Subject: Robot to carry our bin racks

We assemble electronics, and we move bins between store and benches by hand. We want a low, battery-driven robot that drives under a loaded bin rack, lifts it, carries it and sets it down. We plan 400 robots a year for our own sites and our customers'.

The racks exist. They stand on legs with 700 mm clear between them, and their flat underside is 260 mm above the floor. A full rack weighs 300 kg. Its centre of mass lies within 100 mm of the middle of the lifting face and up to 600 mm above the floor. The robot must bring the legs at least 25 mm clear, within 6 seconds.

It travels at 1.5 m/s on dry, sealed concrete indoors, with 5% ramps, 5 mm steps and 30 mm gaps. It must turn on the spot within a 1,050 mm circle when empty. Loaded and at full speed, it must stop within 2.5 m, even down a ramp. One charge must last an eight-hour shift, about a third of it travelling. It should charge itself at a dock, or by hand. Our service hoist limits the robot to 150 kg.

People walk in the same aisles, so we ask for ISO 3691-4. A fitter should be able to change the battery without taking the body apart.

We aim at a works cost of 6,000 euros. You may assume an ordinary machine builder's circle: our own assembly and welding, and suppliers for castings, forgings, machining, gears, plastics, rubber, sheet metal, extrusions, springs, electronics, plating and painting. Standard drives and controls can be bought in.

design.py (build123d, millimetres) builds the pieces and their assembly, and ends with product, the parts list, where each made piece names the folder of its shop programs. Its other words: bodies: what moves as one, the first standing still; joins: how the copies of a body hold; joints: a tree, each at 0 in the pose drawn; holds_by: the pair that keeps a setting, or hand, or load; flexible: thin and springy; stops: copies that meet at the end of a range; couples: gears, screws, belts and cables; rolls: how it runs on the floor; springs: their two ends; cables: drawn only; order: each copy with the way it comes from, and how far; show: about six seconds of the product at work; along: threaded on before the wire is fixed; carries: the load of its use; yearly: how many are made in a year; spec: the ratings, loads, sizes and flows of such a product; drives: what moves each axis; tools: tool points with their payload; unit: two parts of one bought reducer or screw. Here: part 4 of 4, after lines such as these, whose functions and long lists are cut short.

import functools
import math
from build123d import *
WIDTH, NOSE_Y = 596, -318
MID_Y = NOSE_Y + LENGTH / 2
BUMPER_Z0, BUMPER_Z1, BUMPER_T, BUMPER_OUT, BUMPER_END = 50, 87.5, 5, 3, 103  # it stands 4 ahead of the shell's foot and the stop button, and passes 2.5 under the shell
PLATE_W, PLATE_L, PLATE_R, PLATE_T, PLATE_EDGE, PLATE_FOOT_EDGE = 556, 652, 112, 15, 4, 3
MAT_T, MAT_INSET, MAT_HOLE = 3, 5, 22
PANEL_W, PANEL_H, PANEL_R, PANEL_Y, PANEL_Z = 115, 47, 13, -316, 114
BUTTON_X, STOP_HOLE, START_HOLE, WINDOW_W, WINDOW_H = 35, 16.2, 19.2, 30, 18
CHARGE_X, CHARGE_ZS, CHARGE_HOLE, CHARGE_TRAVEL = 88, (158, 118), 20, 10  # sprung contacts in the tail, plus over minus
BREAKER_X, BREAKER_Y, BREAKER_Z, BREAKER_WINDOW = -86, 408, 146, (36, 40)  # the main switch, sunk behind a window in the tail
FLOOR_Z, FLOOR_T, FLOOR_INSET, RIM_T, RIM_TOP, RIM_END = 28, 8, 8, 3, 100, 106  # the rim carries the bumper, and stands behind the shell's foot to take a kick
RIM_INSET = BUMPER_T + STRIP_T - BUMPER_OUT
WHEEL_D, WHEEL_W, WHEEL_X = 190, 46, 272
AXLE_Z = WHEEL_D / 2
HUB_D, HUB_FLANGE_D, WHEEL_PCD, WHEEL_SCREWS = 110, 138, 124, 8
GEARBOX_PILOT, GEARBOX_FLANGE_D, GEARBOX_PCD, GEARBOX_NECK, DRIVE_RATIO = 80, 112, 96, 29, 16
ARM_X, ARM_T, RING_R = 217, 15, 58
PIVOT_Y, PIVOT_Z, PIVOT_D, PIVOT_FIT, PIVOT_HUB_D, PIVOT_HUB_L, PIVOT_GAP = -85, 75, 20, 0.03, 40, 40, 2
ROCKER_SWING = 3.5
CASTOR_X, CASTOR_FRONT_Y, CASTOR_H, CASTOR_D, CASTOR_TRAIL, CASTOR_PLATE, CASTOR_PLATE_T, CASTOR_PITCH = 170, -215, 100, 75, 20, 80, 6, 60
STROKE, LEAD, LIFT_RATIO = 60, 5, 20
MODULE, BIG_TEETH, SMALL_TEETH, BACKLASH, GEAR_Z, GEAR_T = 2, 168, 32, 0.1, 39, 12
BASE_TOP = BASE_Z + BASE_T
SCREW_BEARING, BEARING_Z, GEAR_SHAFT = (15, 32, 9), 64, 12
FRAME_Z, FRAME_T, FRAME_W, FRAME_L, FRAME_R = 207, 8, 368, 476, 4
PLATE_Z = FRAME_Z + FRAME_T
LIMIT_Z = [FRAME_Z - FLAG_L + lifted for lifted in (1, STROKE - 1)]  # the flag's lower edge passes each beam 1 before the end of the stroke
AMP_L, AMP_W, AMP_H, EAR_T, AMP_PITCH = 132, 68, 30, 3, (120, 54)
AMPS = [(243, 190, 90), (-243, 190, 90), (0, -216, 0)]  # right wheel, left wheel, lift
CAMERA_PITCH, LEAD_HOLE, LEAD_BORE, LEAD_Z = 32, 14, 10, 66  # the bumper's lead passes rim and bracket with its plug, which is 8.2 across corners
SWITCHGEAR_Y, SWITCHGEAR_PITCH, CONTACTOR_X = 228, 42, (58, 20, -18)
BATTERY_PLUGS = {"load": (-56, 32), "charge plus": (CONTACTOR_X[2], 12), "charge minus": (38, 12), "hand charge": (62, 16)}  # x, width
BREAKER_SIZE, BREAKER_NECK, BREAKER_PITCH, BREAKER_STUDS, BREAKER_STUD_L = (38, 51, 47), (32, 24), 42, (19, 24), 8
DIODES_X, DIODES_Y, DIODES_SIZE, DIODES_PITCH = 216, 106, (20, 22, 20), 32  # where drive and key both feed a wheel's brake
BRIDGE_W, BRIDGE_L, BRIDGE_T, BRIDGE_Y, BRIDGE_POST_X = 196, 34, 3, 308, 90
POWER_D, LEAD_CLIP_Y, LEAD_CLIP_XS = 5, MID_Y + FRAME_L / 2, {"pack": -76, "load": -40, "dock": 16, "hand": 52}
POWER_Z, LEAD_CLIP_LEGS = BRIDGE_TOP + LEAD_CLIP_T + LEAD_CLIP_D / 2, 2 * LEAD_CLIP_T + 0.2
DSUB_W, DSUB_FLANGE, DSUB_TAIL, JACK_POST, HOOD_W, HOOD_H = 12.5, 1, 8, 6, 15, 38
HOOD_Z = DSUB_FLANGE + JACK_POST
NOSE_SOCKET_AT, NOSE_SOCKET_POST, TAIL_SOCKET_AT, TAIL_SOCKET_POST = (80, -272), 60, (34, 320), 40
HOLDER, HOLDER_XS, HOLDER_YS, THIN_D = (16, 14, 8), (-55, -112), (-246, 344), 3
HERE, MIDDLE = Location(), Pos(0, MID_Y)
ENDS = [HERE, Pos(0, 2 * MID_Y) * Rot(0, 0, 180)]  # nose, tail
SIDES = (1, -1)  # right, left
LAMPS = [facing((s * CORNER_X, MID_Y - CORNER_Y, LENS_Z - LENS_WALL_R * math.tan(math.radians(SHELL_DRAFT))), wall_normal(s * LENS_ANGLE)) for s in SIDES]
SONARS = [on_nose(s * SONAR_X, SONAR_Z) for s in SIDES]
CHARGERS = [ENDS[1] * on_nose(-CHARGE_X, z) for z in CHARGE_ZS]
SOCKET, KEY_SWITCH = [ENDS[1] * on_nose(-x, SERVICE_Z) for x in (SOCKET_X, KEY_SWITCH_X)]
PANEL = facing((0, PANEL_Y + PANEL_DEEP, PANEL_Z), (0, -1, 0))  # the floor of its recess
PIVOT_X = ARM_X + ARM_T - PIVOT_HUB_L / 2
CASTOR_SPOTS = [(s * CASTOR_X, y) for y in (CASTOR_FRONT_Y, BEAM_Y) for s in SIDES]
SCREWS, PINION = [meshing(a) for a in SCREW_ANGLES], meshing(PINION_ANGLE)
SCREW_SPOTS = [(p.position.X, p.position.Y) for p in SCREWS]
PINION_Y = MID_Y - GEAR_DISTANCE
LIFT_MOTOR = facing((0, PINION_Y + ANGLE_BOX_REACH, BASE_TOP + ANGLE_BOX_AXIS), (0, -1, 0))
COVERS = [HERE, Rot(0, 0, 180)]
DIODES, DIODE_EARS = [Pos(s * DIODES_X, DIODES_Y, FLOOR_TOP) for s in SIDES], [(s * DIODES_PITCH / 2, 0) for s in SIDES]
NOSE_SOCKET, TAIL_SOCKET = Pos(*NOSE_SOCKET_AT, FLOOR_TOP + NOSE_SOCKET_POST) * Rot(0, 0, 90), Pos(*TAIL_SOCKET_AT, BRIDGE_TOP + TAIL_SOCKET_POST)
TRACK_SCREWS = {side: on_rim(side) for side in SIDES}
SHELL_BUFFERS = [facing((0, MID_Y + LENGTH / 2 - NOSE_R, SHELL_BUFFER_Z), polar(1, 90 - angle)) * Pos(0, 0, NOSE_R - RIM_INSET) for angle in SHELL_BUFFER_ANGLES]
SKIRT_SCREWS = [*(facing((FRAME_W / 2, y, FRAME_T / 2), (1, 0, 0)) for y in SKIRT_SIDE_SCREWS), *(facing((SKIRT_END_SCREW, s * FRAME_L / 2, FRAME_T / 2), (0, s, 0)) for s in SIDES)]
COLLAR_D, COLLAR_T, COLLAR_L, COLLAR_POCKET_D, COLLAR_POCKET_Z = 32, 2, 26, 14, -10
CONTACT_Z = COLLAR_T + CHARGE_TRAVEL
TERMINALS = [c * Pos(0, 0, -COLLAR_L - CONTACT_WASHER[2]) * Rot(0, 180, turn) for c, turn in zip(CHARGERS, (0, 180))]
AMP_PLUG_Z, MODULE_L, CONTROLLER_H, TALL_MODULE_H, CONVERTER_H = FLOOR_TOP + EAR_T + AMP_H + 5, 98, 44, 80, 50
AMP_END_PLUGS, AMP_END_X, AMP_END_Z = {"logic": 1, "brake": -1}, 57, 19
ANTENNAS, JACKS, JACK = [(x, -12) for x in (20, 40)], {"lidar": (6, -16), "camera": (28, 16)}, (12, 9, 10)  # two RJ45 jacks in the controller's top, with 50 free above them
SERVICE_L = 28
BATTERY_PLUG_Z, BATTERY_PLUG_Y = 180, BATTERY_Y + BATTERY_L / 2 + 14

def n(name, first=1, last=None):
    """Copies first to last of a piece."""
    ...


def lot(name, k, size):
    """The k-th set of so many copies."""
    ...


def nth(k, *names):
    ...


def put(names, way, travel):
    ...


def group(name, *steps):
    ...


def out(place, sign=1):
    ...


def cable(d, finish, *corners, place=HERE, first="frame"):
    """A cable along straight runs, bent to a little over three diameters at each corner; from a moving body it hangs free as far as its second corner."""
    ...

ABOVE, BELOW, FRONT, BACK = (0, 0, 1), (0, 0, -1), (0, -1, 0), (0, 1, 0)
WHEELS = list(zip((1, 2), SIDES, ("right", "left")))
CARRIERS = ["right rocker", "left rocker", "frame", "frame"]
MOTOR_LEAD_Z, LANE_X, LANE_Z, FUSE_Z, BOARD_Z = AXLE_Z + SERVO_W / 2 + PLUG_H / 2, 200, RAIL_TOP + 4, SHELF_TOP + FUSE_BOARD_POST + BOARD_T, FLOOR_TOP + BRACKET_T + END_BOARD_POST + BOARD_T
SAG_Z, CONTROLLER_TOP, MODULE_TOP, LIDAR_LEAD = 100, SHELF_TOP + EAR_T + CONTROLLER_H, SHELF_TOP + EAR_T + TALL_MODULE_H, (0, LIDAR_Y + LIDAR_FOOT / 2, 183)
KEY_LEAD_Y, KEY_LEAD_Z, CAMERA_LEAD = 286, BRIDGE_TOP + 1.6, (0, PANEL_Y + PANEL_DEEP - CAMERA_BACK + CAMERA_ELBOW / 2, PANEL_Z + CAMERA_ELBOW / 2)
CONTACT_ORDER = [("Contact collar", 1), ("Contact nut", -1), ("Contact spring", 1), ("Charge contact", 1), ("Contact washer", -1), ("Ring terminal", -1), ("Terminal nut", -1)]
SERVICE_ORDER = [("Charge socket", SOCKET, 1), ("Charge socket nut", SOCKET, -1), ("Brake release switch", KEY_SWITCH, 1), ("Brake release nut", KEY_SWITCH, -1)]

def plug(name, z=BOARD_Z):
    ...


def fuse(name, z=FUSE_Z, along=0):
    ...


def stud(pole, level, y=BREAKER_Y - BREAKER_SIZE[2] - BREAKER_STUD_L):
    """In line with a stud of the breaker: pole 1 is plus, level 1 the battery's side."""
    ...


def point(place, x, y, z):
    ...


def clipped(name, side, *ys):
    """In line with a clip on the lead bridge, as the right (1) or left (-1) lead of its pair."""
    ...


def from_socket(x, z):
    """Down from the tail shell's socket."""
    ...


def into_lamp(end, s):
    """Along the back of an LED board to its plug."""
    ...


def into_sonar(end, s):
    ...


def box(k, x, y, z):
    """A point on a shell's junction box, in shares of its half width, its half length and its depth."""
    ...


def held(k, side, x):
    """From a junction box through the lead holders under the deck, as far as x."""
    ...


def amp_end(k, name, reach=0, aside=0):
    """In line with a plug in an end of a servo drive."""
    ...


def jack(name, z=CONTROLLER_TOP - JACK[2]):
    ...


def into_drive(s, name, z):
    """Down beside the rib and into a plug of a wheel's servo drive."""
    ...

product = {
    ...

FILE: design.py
    "joints": [
        # the rockers follow the floor between their buffers: a drive wheel rises or drops 10 against the castors
        *[{"name": f"{side} rocker", "type": "hinge", "on": "frame", "moves": f"{side} rocker", "at": [s * PIVOT_X, PIVOT_Y, PIVOT_Z], "axis": [1, 0, 0], "range": [-ROCKER_SWING, ROCKER_SWING], "holds_by": "load"} for k, s, side in WHEELS],
        *[{"name": f"{side} {what}", "type": "hinge", "on": f"{side} rocker", "moves": f"{side} {what}", "at": [s * x, 0, AXLE_Z], "axis": [1, 0, 0]} for k, s, side in WHEELS for what, x in (("wheel", WHEEL_X), ("rotor", ARM_X - 60))],
        *[{"name": f"castor swivel {k + 1}", "type": "hinge", "on": CARRIERS[k], "moves": f"castor fork {k + 1}", "at": [x, y, CASTOR_H - 14], "axis": [0, 0, 1]} for k, (x, y) in enumerate(CASTOR_SPOTS)],
        *[{"name": f"castor roll {k + 1}", "type": "hinge", "on": f"castor fork {k + 1}", "moves": f"castor wheels {k + 1}", "at": [x, y + CASTOR_TRAIL, CASTOR_D / 2], "axis": [1, 0, 0]} for k, (x, y) in enumerate(CASTOR_SPOTS)],
        {"name": "lift", "type": "slide", "on": "frame", "moves": "platform", "at": [0, MID_Y, FRAME_Z], "axis": [0, 0, 1], "range": [0, STROKE]},
        *[{"name": f"screw {k + 1}", "type": "hinge", "on": "frame", "moves": f"screw {k + 1}", "at": [x, y, BEARING_Z + SCREW_BEARING[2]], "axis": [0, 0, 1]} for k, (x, y) in enumerate(SCREW_SPOTS)],
        {"name": "central gear", "type": "hinge", "on": "frame", "moves": "central gear", "at": [0, MID_Y, GEAR_Z + 5], "axis": [0, 0, 1]},
        {"name": "pinion", "type": "hinge", "on": "frame", "moves": "pinion", "at": [0, PINION_Y, BASE_TOP + 20], "axis": [0, 0, 1]},
        {"name": "lift rotor", "type": "hinge", "on": "frame", "moves": "lift rotor", "at": list(point(LIFT_MOTOR, 0, 0, -30)), "axis": [0, 1, 0]},
        *[{"name": f"stop button {k + 1}", "type": "slide", "on": "frame", "moves": f"stop head {k + 1}", "at": list(point(end * PANEL, BUTTON_X, 0, 5)), "axis": list(out(end * PANEL, -1)), "range": [0, 4]} for k, end in enumerate(ENDS)],
        *[{"name": f"charge contact {k}", "type": "slide", "on": "frame", "moves": f"charge contact {k}", "at": list(point(c, 0, 0, -18)), "axis": list(out(c, -1)), "range": [0, CHARGE_TRAVEL]} for k, c in enumerate(CHARGERS, 1)],
    ],
    "springs": [{"copy": f"Contact spring-{k}", "from": ["frame", list(point(c, 0, 0, COLLAR_POCKET_Z))], "to": [f"charge contact {k}", list(point(c, 0, 0, CONTACT_Z))]} for k, c in enumerate(CHARGERS, 1)],
    "stops": [
        *[{"joint": f"{side} rocker", "at": swing, "between": [f"Rocker arm-{k}", f"Buffer-{2 * k - back}"]} for k, s, side in WHEELS for swing, back in ((ROCKER_SWING, 1), (-ROCKER_SWING, 0))],
        *[{"joint": f"charge contact {k}", "at": end, "between": nth(k, piece, "Contact collar")} for k in (1, 2) for end, piece in ((0, "Contact washer"), (CHARGE_TRAVEL, "Charge contact"))],
    ],
    "couples": [
        *[{"follows": f"{side} rotor", "drive": f"{side} wheel", "ratio": -DRIVE_RATIO, "between": nth(k, "Hub gearbox input", "Hub gearbox housing"), "unit": True} for k, s, side in WHEELS],
        *[{"follows": f"screw {k}", "drive": "lift", "ratio": -360 / LEAD, "between": nth(k, "Ball screw", "Ball nut"), "unit": True} for k in range(1, 5)],
        {"follows": "central gear", "drive": "screw 1", "ratio": -SMALL_TEETH / BIG_TEETH, "between": ["Central gear-1", "Screw gear-1"]},
        *[{"follows": f"screw {k}", "drive": "central gear", "ratio": -BIG_TEETH / SMALL_TEETH, "between": [f"Screw gear-{k}", "Central gear-1"]} for k in (2, 3, 4)],
        {"follows": "pinion", "drive": "central gear", "ratio": -BIG_TEETH / SMALL_TEETH, "between": ["Pinion-1", "Central gear-1"]},
        {"follows": "lift rotor", "drive": "pinion", "ratio": LIFT_RATIO, "between": ["Angle gearbox input-1", "Angle gearbox output-1"], "unit": True},
    ],
    "drives": [
        # 1.27 N m x 16 x 0.9 = 18 N m; 1.5 m/s on a 190 wheel is 905 degrees a second. The peak is for starting forward: braking and starting in reverse are limited to 20 N m
        *[{"joint": f"{side} wheel", "by": nth(k, "Drive motor", "Drive rotor"), "rated": 18, "peak": 50, "speed": 905, "brake": True} for k, s, side in WHEELS],
        # 0.64 N m x 20 x 0.7 on a lead of 5 gives 11 kN; the drive never lets more through, and half of it in steady running; 12 mm/s is 2880 rpm
        {"joint": "lift", "by": ["Lift motor-1", "Lift rotor-1"], "rated": 5500, "peak": 11000, "speed": 12, "brake": True},
    ],
    "tools": [{"on": "Top plate-1", "at": [0, MID_Y, PLATE_Z + PLATE_T + MAT_T], "payload_kg": 300}],
    "carries": [{"on": ["Mat-1"], "newtons": 2950}],
    # it steers by the difference of its wheels' speeds and turns on the spot; only straight travel is listed
    # if it stands loaded with its rear castors against a step and can't start, it backs off by 200 and drives at the step again at 0.3 m/s
    "rolls": {"along": [0, -1, 0], "wheels": [*[[f"{side} wheel", f"Tyre-{k}"] for k, s, side in WHEELS], *[[f"castor roll {k}", f"Castor wheels-{k}"] for k in range(1, 5)]]},
    # Rails: 48 V from the battery through the 50 A breaker in the tail, which is the main switch; 24 V 6 A from the converter, which hangs behind the breaker and ahead of the contactors.
    # Drives: breaker, contactors 2 and 1 in series, fuse board (3 x 20 A), three servo drives; each has a motor, a brake and an encoder cable.
    # The chopper hangs on the fuse board, and takes the motors' return when the pack is full or the contactors are open.
    # Charging: tail contacts, contactor 3 (open on the way), the battery's first charge port, 48 V 15 A. The hand charger's socket goes straight to the second port, and wakes a flat pack.
    # Standing 24 V, which no stop cuts: from the converter to both wheel drives' logic inlets and the safety controller's terminals; from there to Ethernet switch, lidars, both end boards
    # and main controller, whose terminals pass it on to the lift drive's logic inlet. So processors and encoders stay live through every stop, and speed monitor and odometry keep their signals.
    # Safety inputs: stop buttons, contact strips and reset buttons over the end boards' trunks; both wheels' speeds from the drives' encoder outputs; the key switch; each lidar's two switched outputs.
    # Safety outputs, stop category 1 (SS1): the quick-stop line drops at once, each drive brakes its motor on a ramp (the wheels at 20 N m), and the speed monitor watches the ramp. At standstill,
    # after 2.5 s at the latest, or if a wheel leaves the ramp, the two delayed relays cut safe torque off, the brakes' 24 V and the contactors' coils. The brakes thus close on standing motors;
    # only a loss of power or a failed ramp stops the robot on them.
    # Fields: the speed monitor picks them. The longest is 2.2 m, and the ramp is watched at 0.65 m/s2, for a laden stop down a 5% slope. The lidars are navigation lidars without a safety rating,
    # and scan 210 above the floor; cameras and ultrasonic sensors watch what lies lower, and stop the robot through the main controller.
    # Muted to dock, it creeps at a monitored 0.015 m/s: 1.5 to switch, 1.5 in 0.1 s and 0.1 to brake make 3.1, less than the bumper's 4 ahead of the shell and the strip's 6.
    # Brake release: the key switch feeds both wheel brakes straight, past drives and relays, through a diode module each. Turned left it takes the 24 V rail; turned right, for a flat pack or an open
    # breaker, a 24 V supply on the socket's small poles. Its second pole tells the safety controller, which holds torque off.
    # Data: the nose's lidar and camera, limit switches, speaker and battery go to the main controller; the tail's lidar and camera go through the Ethernet switch.
    # Shells: ultrasonic sensors and lamps, and in the tail the contacts, socket and key switch too, reach the chassis through the shell's junction box, loom and plug.
    # Each line is one sheathed cable with all its cores, and ends where its keyed plug or lug sits; lugs, ties and the small plugs are not drawn
    "cables": [
        # 48 V: pack to breaker, breaker to converter, contactors and fuse board
        *[cable(POWER_D, colour, (x, BATTERY_PLUG_Y, BATTERY_PLUG_Z), (x, 222, BATTERY_PLUG_Z), *clipped("pack", s, 272, 322), stud(s, 1, 322), stud(s, 1))
          for s, colour in ((1, "red"), (-1, "black")) for x in [BATTERY_PLUGS["load"][0] + 9 * s]],
        cable(POWER_D, "red", stud(1, -1), (LEAD_CLIP_XS["load"] + POWER_D / 2, 335, 128), *clipped("load", 1, 311, 274), (-30, 258, 160), (20, 220, 160), (20, 220, 124)),
        cable(POWER_D, "black", stud(-1, -1), (-87, 336, 143), (231, 336, 143), (231, 272, 135), (231, 272, 178), fuse("supply", 178, -4), fuse("supply", along=-4)),
        cable(POWER_D, "red", stud(0, -1, BREAKER_Y - BREAKER_SIZE[2]), (-84, 347, 116), *[(LEAD_CLIP_XS["load"] - POWER_D / 2, y, z) for y, z in ((347, 116), (324, 116), (309, POWER_Z), (274, POWER_Z), (274, 89))]),
        cable(POWER_D, "red", (23, 236, 120), (55, 236, 120)),
        cable(POWER_D, "red", (61, 220, 120), (77, 220, 120), (77, 272, 112), (221, 272, 112), (221, 272, 166), fuse("supply", 166, 4), fuse("supply", along=4)),
        cable(6, "orange", fuse("chopper"), fuse("chopper", 186), (221, 280, 186), (221, 280, 104), (118, 280, 104), (90, 280, 84), (76, 310, 70), (56, 310, 70)),
        cable(6, "orange", fuse("right"), fuse("right", 150), *into_drive(1, "power", 150)),
        cable(6, "orange", fuse("left"), fuse("left", 166), (265, 285, 166), (235, BRIDGE_Y, 114), (-LANE_X, BRIDGE_Y, 114), *into_drive(-1, "power", 114)),
        cable(6, "orange", fuse("lift"), fuse("lift", LANE_Z), (209, 95, LANE_Z), (209, -200, LANE_Z), (82, -216, LANE_Z), (82, -216, AMP_PLUG_Z), (48, -216, AMP_PLUG_Z)),
        # Charging: from the tail shell's socket
        cable(POWER_D, "red", *from_socket(LEAD_CLIP_XS["dock"] - POWER_D / 2, POWER_Z), *clipped("dock", -1, 275), (-18, 258, 120), (-18, 239, 120)),
        cable(POWER_D, "red", (-18, 220, 124), (-18, 220, BATTERY_PLUG_Z), (-18, BATTERY_PLUG_Y, BATTERY_PLUG_Z)),
        *[cable(POWER_D, colour, *from_socket(LEAD_CLIP_XS[name] + s * POWER_D / 2, POWER_Z), *clipped(name, s, 274), (x, 250, BATTERY_PLUG_Z), (x, BATTERY_PLUG_Y, BATTERY_PLUG_Z))
          for name, s, colour, x in (("dock", 1, "black", 38), ("hand", -1, "red", 58), ("hand", 1, "black", 66))],
        # Motors, encoders and brakes
        *[cable(7, "orange", (s * 181, 13, MOTOR_LEAD_Z), (s * 181, 28, MOTOR_LEAD_Z), (s * 176, 60, SAG_Z), (s * 176, 94, MOTOR_LEAD_Z), (s * LANE_X, 116, MOTOR_LEAD_Z), *into_drive(s, "motor", MOTOR_LEAD_Z), first=f"{side} rocker") for k, s, side in WHEELS],
        *[cable(5, "green", (s * 172, 13, MOTOR_LEAD_Z), (s * 172, 28, MOTOR_LEAD_Z), (s * 167, 60, SAG_Z), (s * 167, 94, MOTOR_LEAD_Z), (s * 170, 135, MOTOR_LEAD_Z), *into_drive(s, "encoder", MOTOR_LEAD_Z), first=f"{side} rocker") for k, s, side in WHEELS],
        *[c for k, s, side in WHEELS for diodes in [DIODES[k - 1]] for c in (
            cable(THIN_D, "black", (s * 163, 13, MOTOR_LEAD_Z), (s * 163, 28, MOTOR_LEAD_Z), (s * 161, 60, SAG_Z), (s * 161, DIODES_Y, 119), (s * DIODES_X, DIODES_Y, 119), point(diodes, 0, 0, EAR_T + DIODES_SIZE[2]), first=f"{side} rocker"),
            cable(THIN_D, "black", amp_end(k - 1, "brake"), amp_end(k - 1, "brake", 21), point(diodes, s * DIODES_SIZE[0] / 2, 6, AMP_END_Z)),
            cable(THIN_D, "black", *from_socket(40 + 2 * s, KEY_LEAD_Z), (40 + 2 * s, KEY_LEAD_Y, KEY_LEAD_Z), (s * 195, KEY_LEAD_Y, 92), (s * 195, 258, 92), (s * 195, 258, 55),
                  *[point(diodes, -s * x, 6, AMP_END_Z) for x in (21, DIODES_SIZE[0] / 2)]))],
        cable(7, "orange", (-40, -210, AMP_PLUG_Z), (-40, -195, AMP_PLUG_Z), (-48, -150, AMP_PLUG_Z), (-48, -150, 180.5), (-48, -65, 180.5), (-13, -65, 180.5)),
        cable(5, "green", (-20, -210, AMP_PLUG_Z), (-20, -196, AMP_PLUG_Z), (-36, -158, AMP_PLUG_Z), (-38, -158, 180.5), (-38, -73, 180.5), (-13, -73, 180.5)),
        cable(THIN_D, "black", amp_end(2, "brake"), amp_end(2, "brake", 15), (-72, -185, AMP_PLUG_Z), (-56, -150, AMP_PLUG_Z), (-56, -150, 180.5), (-56, -55, 180.5), (-13, -55, 180.5)),
        # Standing 24 V
        cable(5, "black", (-56, 280, 74), (-84, 280, 74), (-112, 280, 104), (-210, 280, 104), (-268, 280, 114), (-268, 239, 114)),
        *[cable(THIN_D, "red", (s * 56, 272, 82), (s * AMPS[0][0], 272, 82), amp_end(k - 1, "logic", 25), amp_end(k - 1, "logic")) for k, s, side in WHEELS],
        cable(THIN_D, "red", (49, -207, 116), (74, -207, 116), amp_end(2, "logic", 17, 4), amp_end(2, "logic", aside=4)),
        cable(THIN_D, "black", (-260, 190, MODULE_TOP), (-260, 190, 197), (-227, 190, 197), (-227, 190, MODULE_TOP)),
        cable(5, "grey", (-49, -201, 138), (-80, -201, 138), (-120, -199, LANE_Z), (-209, -199, LANE_Z), (-209, 90, LANE_Z), (-248, 122, 160), (-248, 141, 160)),
        # Control, and the end boards' trunks
        cable(4, "grey", (28, -230, AMP_PLUG_Z), (72, -230, AMP_PLUG_Z), (72, -230, 125), (49, -230, 125)),
        *[cable(5, "grey", (s * 49, -190, 138), (s * 80, -190, 138), (s * 120, -190, LANE_Z), (s * LANE_X, -190, LANE_Z), *into_drive(s, "control", LANE_Z)) for s in SIDES],
        cable(5, "blue", (-49, -190, 144), (-72, -190, 144), (-112, -190, 169), (-LANE_X, -190, 169), (-LANE_X, 95, 169), (-227, 120, 169), (-227, 141, 169)),
        cable(6, "black", plug("trunk"), plug("trunk", 78), (-72, -261, 78), (-72, -261, 170), (-72, -209, 170), (-209, -209, 170), (-209, 70, 170), (-257, 126, 172), (-257, 141, 172)),
        cable(6, "black", point(ENDS[1], *plug("trunk")), point(ENDS[1], *plug("trunk", 68)), (30, 349, 98), (30, 347, 152), (-50, 326, 170), (-190, 326, 170), (-258, 300, 157), (-258, 239, 157)),
        # Safety: contactors' coils, drives, lidars and key switch
        cable(4, "yellow", (-250, 239, 120), (-250, 270, 120), (-210, 270, 104), (-95, 269, 98), (20, 269, 98), (20, 245, 98)),
        *[cable(THIN_D, "yellow", (20, 245, z), (20, 256, z), (x, 256, z), (x, 245, z)) for x, z in ((CONTACTOR_X[0], 85), (CONTACTOR_X[2], 92))],
        cable(5, "yellow", (-246, 239, 143), (-246, 260, 143), (-194, 260, 125), (-194, 190, 125), (-194, 190, AMP_PLUG_Z), into_drive(-1, "safety", 0)[-1]),
        cable(5, "yellow", (-264, 239, 126), (-264, BRIDGE_Y, 121), (191, BRIDGE_Y, 121), (191, 190, 121), *into_drive(1, "safety", 96)),
        cable(5, "yellow", (-247, 141, 177), (-247, 125, 177), (-LANE_X, 85, 177), (-LANE_X, -190, 177), (-124, -223, 150), (-72, -223, 150), (-72, -230, AMP_PLUG_Z), (-8, -230, AMP_PLUG_Z)),
        cable(4, "yellow", point(HERE, -8, *LIDAR_LEAD[1:]), (-8, -209, 183), (-208, -209, 181), (-208, 65, 181), (-262, 126, 181), (-262, 141, 181)),
        cable(4, "yellow", point(ENDS[1], 8, *LIDAR_LEAD[1:]), (-8, 353, 183), (-37, 324, 183), (-250, 324, 180), (-250, 239, 180)),
        cable(THIN_D, "yellow", *from_socket(24, 117), (12, 338, 117), (-28, 330.5, 143), (-200, 330.5, 143), (-272, 284, 146), (-272, 239, 146)),
        # Data
        cable(4, "grey", (36, 49, 115), (36, -182, 115)),
        cable(THIN_D, "grey", *[(x, y, LIMIT_Z[0]) for x, y in ((54, -115), (54, -130), (42, -150), (42, -182))]),
        cable(THIN_D, "grey", (54, -115, LIMIT_Z[1]), (54, -155, LIMIT_Z[1]), (46, -160, 114), (46, -182, 114)),
        cable(THIN_D, "black", (-64, -119, 88), (-64, -170, 88), (-64, -170, 116), (-64, -200, 116), (-49, -200, 116)),
        cable(4, "blue", (JACKS["lidar"][0], *LIDAR_LEAD[1:]), jack("lidar", LIDAR_LEAD[2]), jack("lidar")),
        cable(4, "blue", CAMERA_LEAD, (*CAMERA_LEAD[:2], 146), (-1, -212, 186), jack("camera", 186), jack("camera")),
        cable(4, "blue", point(ENDS[1], *LIDAR_LEAD), (0, 350, 183), (-34, 316, 183), (-227, 316, 182), (-227, 239, 182)),
        cable(4, "blue", point(ENDS[1], *CAMERA_LEAD), point(ENDS[1], *CAMERA_LEAD[:2], 146), (0, 350, 174), (-34, 316, 174), (-227, 316, 174), (-227, 239, 174)),
        *[c for end in ENDS for c in (
            cable(4, "yellow", (BUTTON_X - 4.4, -265, PANEL_Z - 6.8), (BUTTON_X - 4.4, -265, 92), plug("stop", 68), plug("stop"), place=end),
            cable(THIN_D, "black", (-BUTTON_X, -262, PANEL_Z - 1.4), (-BUTTON_X, -262, 100), plug("button", 80), plug("button"), place=end),
            cable(THIN_D, "black", (0, NOSE_Y + RIM_INSET + RIM_T + 1, LEAD_Z), plug("bumper", LEAD_Z), plug("bumper"), place=end))],
        # Nose shell: end board to socket, the loom with its service loop, and the branches
        cable(4, "grey", plug("shell"), plug("shell", 66), (*NOSE_SOCKET_AT, 66), point(NOSE_SOCKET, 0, 0, -DSUB_TAIL)),
        cable(5, "grey", point(NOSE_SOCKET, 0, 0, HOOD_Z + HOOD_H), (*NOSE_SOCKET_AT, 160), (200, -244, 160), (200, -240, 196), (152, -236, 196), (152, -232, 160), (200, -228, 160), (200, -224, 196), box(0, 1, 0.3, 0.5)),
        cable(THIN_D, "grey", box(0, 0.2, -1, 0.5), box(0, 0.2, -1.6, 0.5), *into_sonar(ENDS[0], 1)), cable(THIN_D, "grey", *held(0, -1, -134), *into_sonar(ENDS[0], -1)),
        cable(THIN_D, "black", box(0, 1, -0.9, 0.4), (186, -256, 196), *into_lamp(ENDS[0], 1)), cable(THIN_D, "black", *held(0, 1, -186), *into_lamp(ENDS[0], -1)),
        # Tail shell, likewise
        cable(4, "grey", point(ENDS[1], *plug("shell")), point(ENDS[1], *plug("shell", 66)), (-18, 362, 80), (14, 352, 116), *from_socket(29, 116)[::-1]),
        cable(9, "grey", point(TAIL_SOCKET, 20, HOOD_W / 2, HOOD_Z + 20), (80, 340, 166), (222, 312, 158), (222, 366, 192), box(1, 1, 0.6, 0.6)),
        cable(THIN_D, "grey", box(1, 0.4, 1, 0.5), box(1, 0.4, 1.5, 0.5), *into_sonar(ENDS[1], -1)), cable(THIN_D, "grey", *held(1, 1, -134), *into_sonar(ENDS[1], 1)),
        cable(THIN_D, "black", box(1, 0.8, 1, 0.7), box(1, 0.8, 1.5, 0.7), (186, 382, 190), *into_lamp(ENDS[1], -1)), cable(THIN_D, "black", *held(1, -1, -180), *into_lamp(ENDS[1], 1)),
        cable(4.5, "red", point(TERMINALS[0], 0, 19, 3), point(TERMINALS[0], 0, 35, 3), box(1, -2, -0.7, 0.7), box(1, -1, -0.7, 0.7), first="charge contact 1"),
        cable(4.5, "black", point(TERMINALS[1], 0, 19, 3), point(TERMINALS[1], 0, 41, 3), (88, 360, 76), box(1, -0.6, 0.4, 1), first="charge contact 2"),
        cable(6, "black", point(SOCKET, 0, 0, -SERVICE_L), point(SOCKET, 0, 0, -50), box(1, 0.3, 0.7, 1)),

        cable(4, "yellow", point(KEY_SWITCH, 0, 0, -SERVICE_L), point(KEY_SWITCH, 0, 0, -44), box(1, 0.7, 0.1, 2.2), box(1, 0.7, 0.1, 1)),
    ],
    "order": [
        {"put": ["Floor-1"]}, put(n("Side rib", 1, 2), ABOVE, 20), put(["Cross rib-1"], ABOVE, 100), put(n("Pivot lug", 1, 2), ABOVE, 20),
        group("rear beam", {"put": ["Rear beam-1"]}, *[put(n("Castor foot", k), (s, 0, 0), 120) for k, s in zip((3, 4), SIDES)]), put(["@rear beam"], ABOVE, 100), put(nth(1, "Front rim", "Rear rim"), ABOVE, 20),
        *[put(nth(k, "Castor plate", "Castor fork", "Castor wheels"), BELOW, 90) for k in (3, 4)], put(n("Castor screw", 9, 16), BELOW, 90),
        put(n("Buffer", 1, 4), ABOVE, 20), put(n("Floor plug", 1, 6), BELOW, 15), put(n("Brake diodes", 1, 2), ABOVE, 100), put(n("Diode screw", 1, 4), ABOVE, 20),
        *[group(f"screw {k}", {"put": nth(k, "Ball screw", "Ball nut")}, put(n("Screw cap", k), ABOVE, 10), put(n("End screw", k), ABOVE, 20), put(n("Nut sleeve", k), ABOVE, 120), put(lot("Nut screw", k, 6), BELOW, 25),
                put(n("Bearing cap", k), BELOW, 65), *[put(nth(j, "Screw bearing inner", "Screw bearing outer"), BELOW, 65) for j in (2 * k - 1, 2 * k)])
          for k in range(1, 5)],
        group("central gear", {"put": ["Central gear-1"]}, put(nth(1, "Large bearing inner", "Large bearing outer"), BELOW, 15)),
        group("lift gear motor", {"put": nth(1, "Angle gearbox", "Angle gearbox output", "Angle gearbox input")}, put(nth(1, "Lift motor", "Lift rotor"), BACK, 35), put(n("Motor screw", 9, 12), BACK, 130)),
        group("switch mast", {"put": ["Switch mast-1"]}, put(n("Limit switch", 1, 2), (1, 0, 0), 15), put(n("Limit screw", 1, 4), (1, 0, 0), 25)),
        group("lift", {"put": ["Lift base-1"]}, put(n("Base foot", 1, 4), BELOW, 15), put(["Centre boss-1"], ABOVE, 35),
              put(n("Gear cover", 1, 2), BELOW, 25), put(n("Cover screw", 1, 8), BELOW, 15),
              put(["Battery tray-1"], ABOVE, 10), put(n("Battery post", 1, 2), ABOVE, 25), put(n("Battery post screw", 1, 2), BELOW, 30),
              put(["@switch mast"], ABOVE, 20), put(n("Mast screw", 1, 2), ABOVE, 20),
              put(["@lift gear motor"], ABOVE, 40), put(n("Angle gearbox screw", 1, 4), BELOW, 25),
              put(n("Bearing housing", 1, 4), ABOVE, 20),
              put(n("Guide tube", 1, 4), ABOVE, 20), put(n("Thick washer", 5, 8), BELOW, 10), put(n("Tube screw", 1, 4), BELOW, 25), put(n("Guide bush", 1, 4), ABOVE, 25),
              *[put([f"@screw {k}"], ABOVE, 60) for k in range(1, 5)], put(n("Housing screw", 1, 16), BELOW, 35), put(n("Gear spacer", 1, 4), BELOW, 30),
              *[put([name], Plane(place).x_dir, 6) for name, place in zip(n("Gear key", 1, 4) + ["Pinion key-1"], SCREWS + [PINION])],
              put(n("Screw gear", 1, 4), BELOW, 22), put(n("Lock nut", 1, 4), BELOW, 10), put(["Pinion-1"], BELOW, 20), put(["Pinion washer-1"], BELOW, 10), put(["Pinion screw-1"], BELOW, 20),
              # Timing, while each screw still turns by itself: a flat setting plate is laid on the four guide bushes, each sleeve is held square to it, and its screw is
              # turned until the sleeve stands 1 under the plate. The central gear then meshes within half a tooth of each, which is 0.08 of height.
              put(["@central gear"], BELOW, 25), put(["Circlip-1"], BELOW, 10)),
        put(["@lift"], ABOVE, 100), put(n("Thick washer", 1, 4), ABOVE, 10), put(n("Lock washer", 1, 4), ABOVE, 10), put(n("Base screw", 1, 4), ABOVE, 50),
        *[step for k, s, side in WHEELS for outward, inward in [((s, 0, 0), (-s, 0, 0))] for step in (
            group(f"{side} rocker", {"put": n("Rocker arm", k)}, put(n("Pivot hub", k), inward, 25), put(n("Castor foot", k), BELOW, 70), put(n("Pivot bush", 2 * k - 1), outward, 20), put(n("Pivot bush", 2 * k), inward, 20),
                  put(nth(k, "Castor plate", "Castor fork", "Castor wheels"), BELOW, 40), put(lot("Castor screw", k, 4), BELOW, 25),
                  put(nth(k, "Hub gearbox carrier", "Hub gearbox housing", "Hub gearbox input"), outward, 40), put(lot("Gearbox screw", k, 6), inward, 30),
                  put(nth(k, "Drive motor", "Drive rotor"), inward, 35), put(lot("Motor screw", k, 4), inward, 150)),
            put([f"@{side} rocker"], ABOVE, 220), put(n("Pivot pin", k), outward, 70), {"put": n("Keeper", k), "path": [[0, 0, -4], [s * 35, 0, 0], [0, 0, 160]]}, put(lot("Keeper screw", k, 2), outward, 15),
            group(f"{side} wheel", {"put": n("Wheel rim", k)}, put(n("Tyre", k), outward, 50)),  # the tyre is not pushed on but cured on its rim
            put([f"@{side} wheel"], outward, 60), put(lot("Wheel screw", k, WHEEL_SCREWS), outward, 45),
            group(f"{side} rail", {"put": n("Cable rail", k)}, put(lot("Rail nut", k, 2), outward, 10)), put([f"@{side} rail"], ABOVE, 70), put(lot("Rail screw", k, 2), inward, 15),
            group(f"{side} well", {"put": n("Wheel well", k)}, put(n("Well wall", k), inward, 10), put(n("Well nut", 2 * k - 1), FRONT, 10), put(n("Well nut", 2 * k), BACK, 10),
                  put(n("Pillar", k + 4), BACK, 10), put(n("Well screw", 2 * k - 1), BACK, 25), put(n("Pillar", k), FRONT, 10), put(n("Well screw", 2 * k), FRONT, 25)),
            put([f"@{side} well"], ABOVE, 170), put(n("Pillar screw", k) + n("Pillar screw", k + 4), BELOW, 20))],
        *[step for k, outward, inward in ((1, FRONT, BACK), (2, BACK, FRONT)) for step in (
            group(f"panel {k}", {"put": n("Panel", k)}, put(nth(k, "Stop button", "Stop button head"), outward, 30), put(n("Stop button nut", k), inward, 15), put(n("Stop button contacts", k), inward, 15),
                  put(n("Push button", k), outward, 55), put(n("Push button nut", k), inward, 40)),
            group(f"lidar {k}", {"put": n("Lidar seat", k)}, put(n("Lidar", k), ABOVE, 10), put(lot("Lidar screw", k, 4), BELOW, 15)),
            group(f"sensors {k}", {"put": n("Sensor bracket", k)}, put(lot("Seat nut", k, 2), BELOW, 10), put(n("Grommet", k), outward, 10), put(lot("End board post", k, 4), ABOVE, 10), put(n("End board", k), inward, 40), put(lot("End board screw", k, 4), ABOVE, 10),
                  put([f"@panel {k}"], outward, 45), put(lot("Panel screw", k, 4), inward, 15), put(n("Camera", k), inward, 30), put(lot("Camera screw", k, 2), inward, 15),
                  put([f"@lidar {k}"], ABOVE, 10), put(lot("Seat washer", k, 2), ABOVE, 10), put(lot("Seat screw", k, 2), ABOVE, 15)),
            put([f"@sensors {k}"], ABOVE, 170), put(lot("Bracket screw", k, 2), ABOVE, 15))],
        # strips are pressed into their rails and bumpers laid on their ledges from the middle outward, and the leads plugged in while the end boards still lie open
        *[step for name, way, places, first in (("Front", FRONT, TRACK_SCREWS[-1], 1), ("Rear", BACK, TRACK_SCREWS[1], 1 + len(TRACK_SCREWS[-1]))) for step in (
            put([f"{name} bumper rail-1"], way, 350), *[put(n("Bumper rail screw", k), out(place), 15) for k, place in enumerate(places, first)],
            put([f"{name} contact strip-1"], way, 350), put([f"{name} bumper-1"], way, 350))],
        *[put(n("Shell buffer", k), out(place), 15) for k, place in enumerate(SHELL_BUFFERS, 1)],
        put(["Breaker bracket-1"], ABOVE, 80), put(n("Bracket screw", 5, 6), ABOVE, 15), {"put": ["Breaker-1"], "path": [[0, -6, 0], [0, 0, 5], [0, -10, 0], [0, 0, 110]]}, put(n("Breaker screw", 1, 2), BACK, 15),
        put(n("Contactor", 1, 3) + nth(1, "Speaker", "Converter", "Brake chopper"), ABOVE, 150), put(n("Switchgear screw", 1, 8), ABOVE, 20), put(n("Converter screw", 1, 4), ABOVE, 20),
        put(n("Servo drive", 1, 3), ABOVE, 100), put(n("Shelf post", 1, 14), ABOVE, 40), put(["Lead bridge-1"], ABOVE, 90), put(n("Shelf", 1, 2), ABOVE, 110), {"put": n("Shelf", 3), "path": [[0, 0, 30], [0, 5, 0], [0, 0, 100]]}, put(n("Shelf screw", 1, 14), ABOVE, 15),
        put(n("Lead clip", 1, 4), ABOVE, 60), put(n("Lead clip screw", 1, 4), ABOVE, 15),
        put(n("Nose socket post", 1, 2) + n("Tail socket post", 1, 2), ABOVE, 40), put(nth(1, "Nose socket", "Tail socket"), ABOVE, 30), put(n("Jack post", 1, 4), ABOVE, 15),
        put(n("Fuse board post", 1, 4), ABOVE, 15), put(["Fuse board-1"], ABOVE, 20), put(n("Fuse board screw", 1, 4), ABOVE, 15),
        put(nth(1, "Safety controller", "Ethernet switch", "Main controller"), ABOVE, 60), put(n("Module screw", 1, 8), ABOVE, 15), put(n("Antenna", 1, 2), ABOVE, 15),
        put(n("Pillar", 3, 4) + n("Pillar", 7, 8), ABOVE, 30), put(n("Pillar screw", 3, 4) + n("Pillar screw", 7, 8), BELOW, 20),
        group("lift frame", {"put": ["Lift frame-1"]}, put(n("Guide post", 1, 4), BELOW, 10), put(n("Post screw", 1, 4), ABOVE, 25), put(["Flag-1"], BELOW, 10), put(n("Flag screw", 1, 2), BELOW, 15),
              *[put(n("Lift skirt", k), (s, 0, 0), 200) for k, s, side in WHEELS], *[put(n("Skirt screw", k + 1), out(place), 12) for k, place in enumerate(turn * p for turn in COVERS for p in SKIRT_SCREWS)]),
        put(n("Sleeve shim", 1, 4), ABOVE, 10),  # picked with setting plate and feeler gauge, to 0.05
        put(["@lift frame"], ABOVE, 100), put(n("Sleeve screw", 1, 16), ABOVE, 25),  # sleeves and posts are made fast after one run up and down
        *[step for e, (end, name, hood) in enumerate(zip(ENDS, ("Front", "Rear"), ("Nose plug", "Tail plug"))) for step in (
            group(f"{name} shell", {"put": [f"{name} shell-1"]}, put(n("Junction box", e + 1) + lot("Lead holder", e + 1, 2), BELOW, 20),
                  *[step for k, lamp in enumerate(LAMPS, 2 * e + 1) for step in (put(n("Lens", k), out(end * lamp, -1), 30), put(n("LED board", k), out(end * lamp, -1), 15), put(lot("LED board screw", k, 2), out(end * lamp, -1), 12))],
                  *[step for k, sonar in enumerate(SONARS, 2 * e + 1) for step in (put(n("Ultrasonic sensor", k), out(end * sonar), 30), put(n("Ultrasonic sensor nut", k), out(end * sonar, -1), 25))],
                  *[put(n(piece, k), out(place, way), 60) for k, place in enumerate(CHARGERS * e, 1) for piece, way in CONTACT_ORDER],
                  *[put(n(piece), out(place, way), 35) for piece, place, way in SERVICE_ORDER * e]),
            put(n(hood), ABOVE, 20), put(lot("Plug screw", e + 1, 2), ABOVE, 40),  # with the shell held over the chassis
            put([f"@{name} shell"], ABOVE, 160), put(lot("Shell screw", e + 1, 4), ABOVE, 15))],
        put(["Battery-1"], ABOVE, 160), group("battery bar", {"put": ["Battery bar-1"]}, put(["Battery pad-1"], BELOW, 10)), put(["@battery bar"], ABOVE, 30), put(n("Bar screw", 1, 2), ABOVE, 25),
        group("top plate", {"put": ["Top plate-1"]}, put(["Mat-1"], ABOVE, 10)), put(["@top plate"], ABOVE, 20), put(n("Plate screw", 1, 8), ABOVE, 30),
    ],
    "show": [
        {"light": True, "seconds": 0.3}, {"move": {"roll": 500}, "seconds": 1.5}, {"move": {"lift": STROKE}, "seconds": 1.5}, {"move": {"roll": 1100}, "seconds": 1.8}, {"move": {"lift": 0}, "seconds": 1.5},
    ],
    "spec": {"grams": 135000, "size": [WIDTH + 2 * BUMPER_OUT, None, PLATE_Z + PLATE_T + MAT_T], "volts": 48, "run_hours": 8},
}
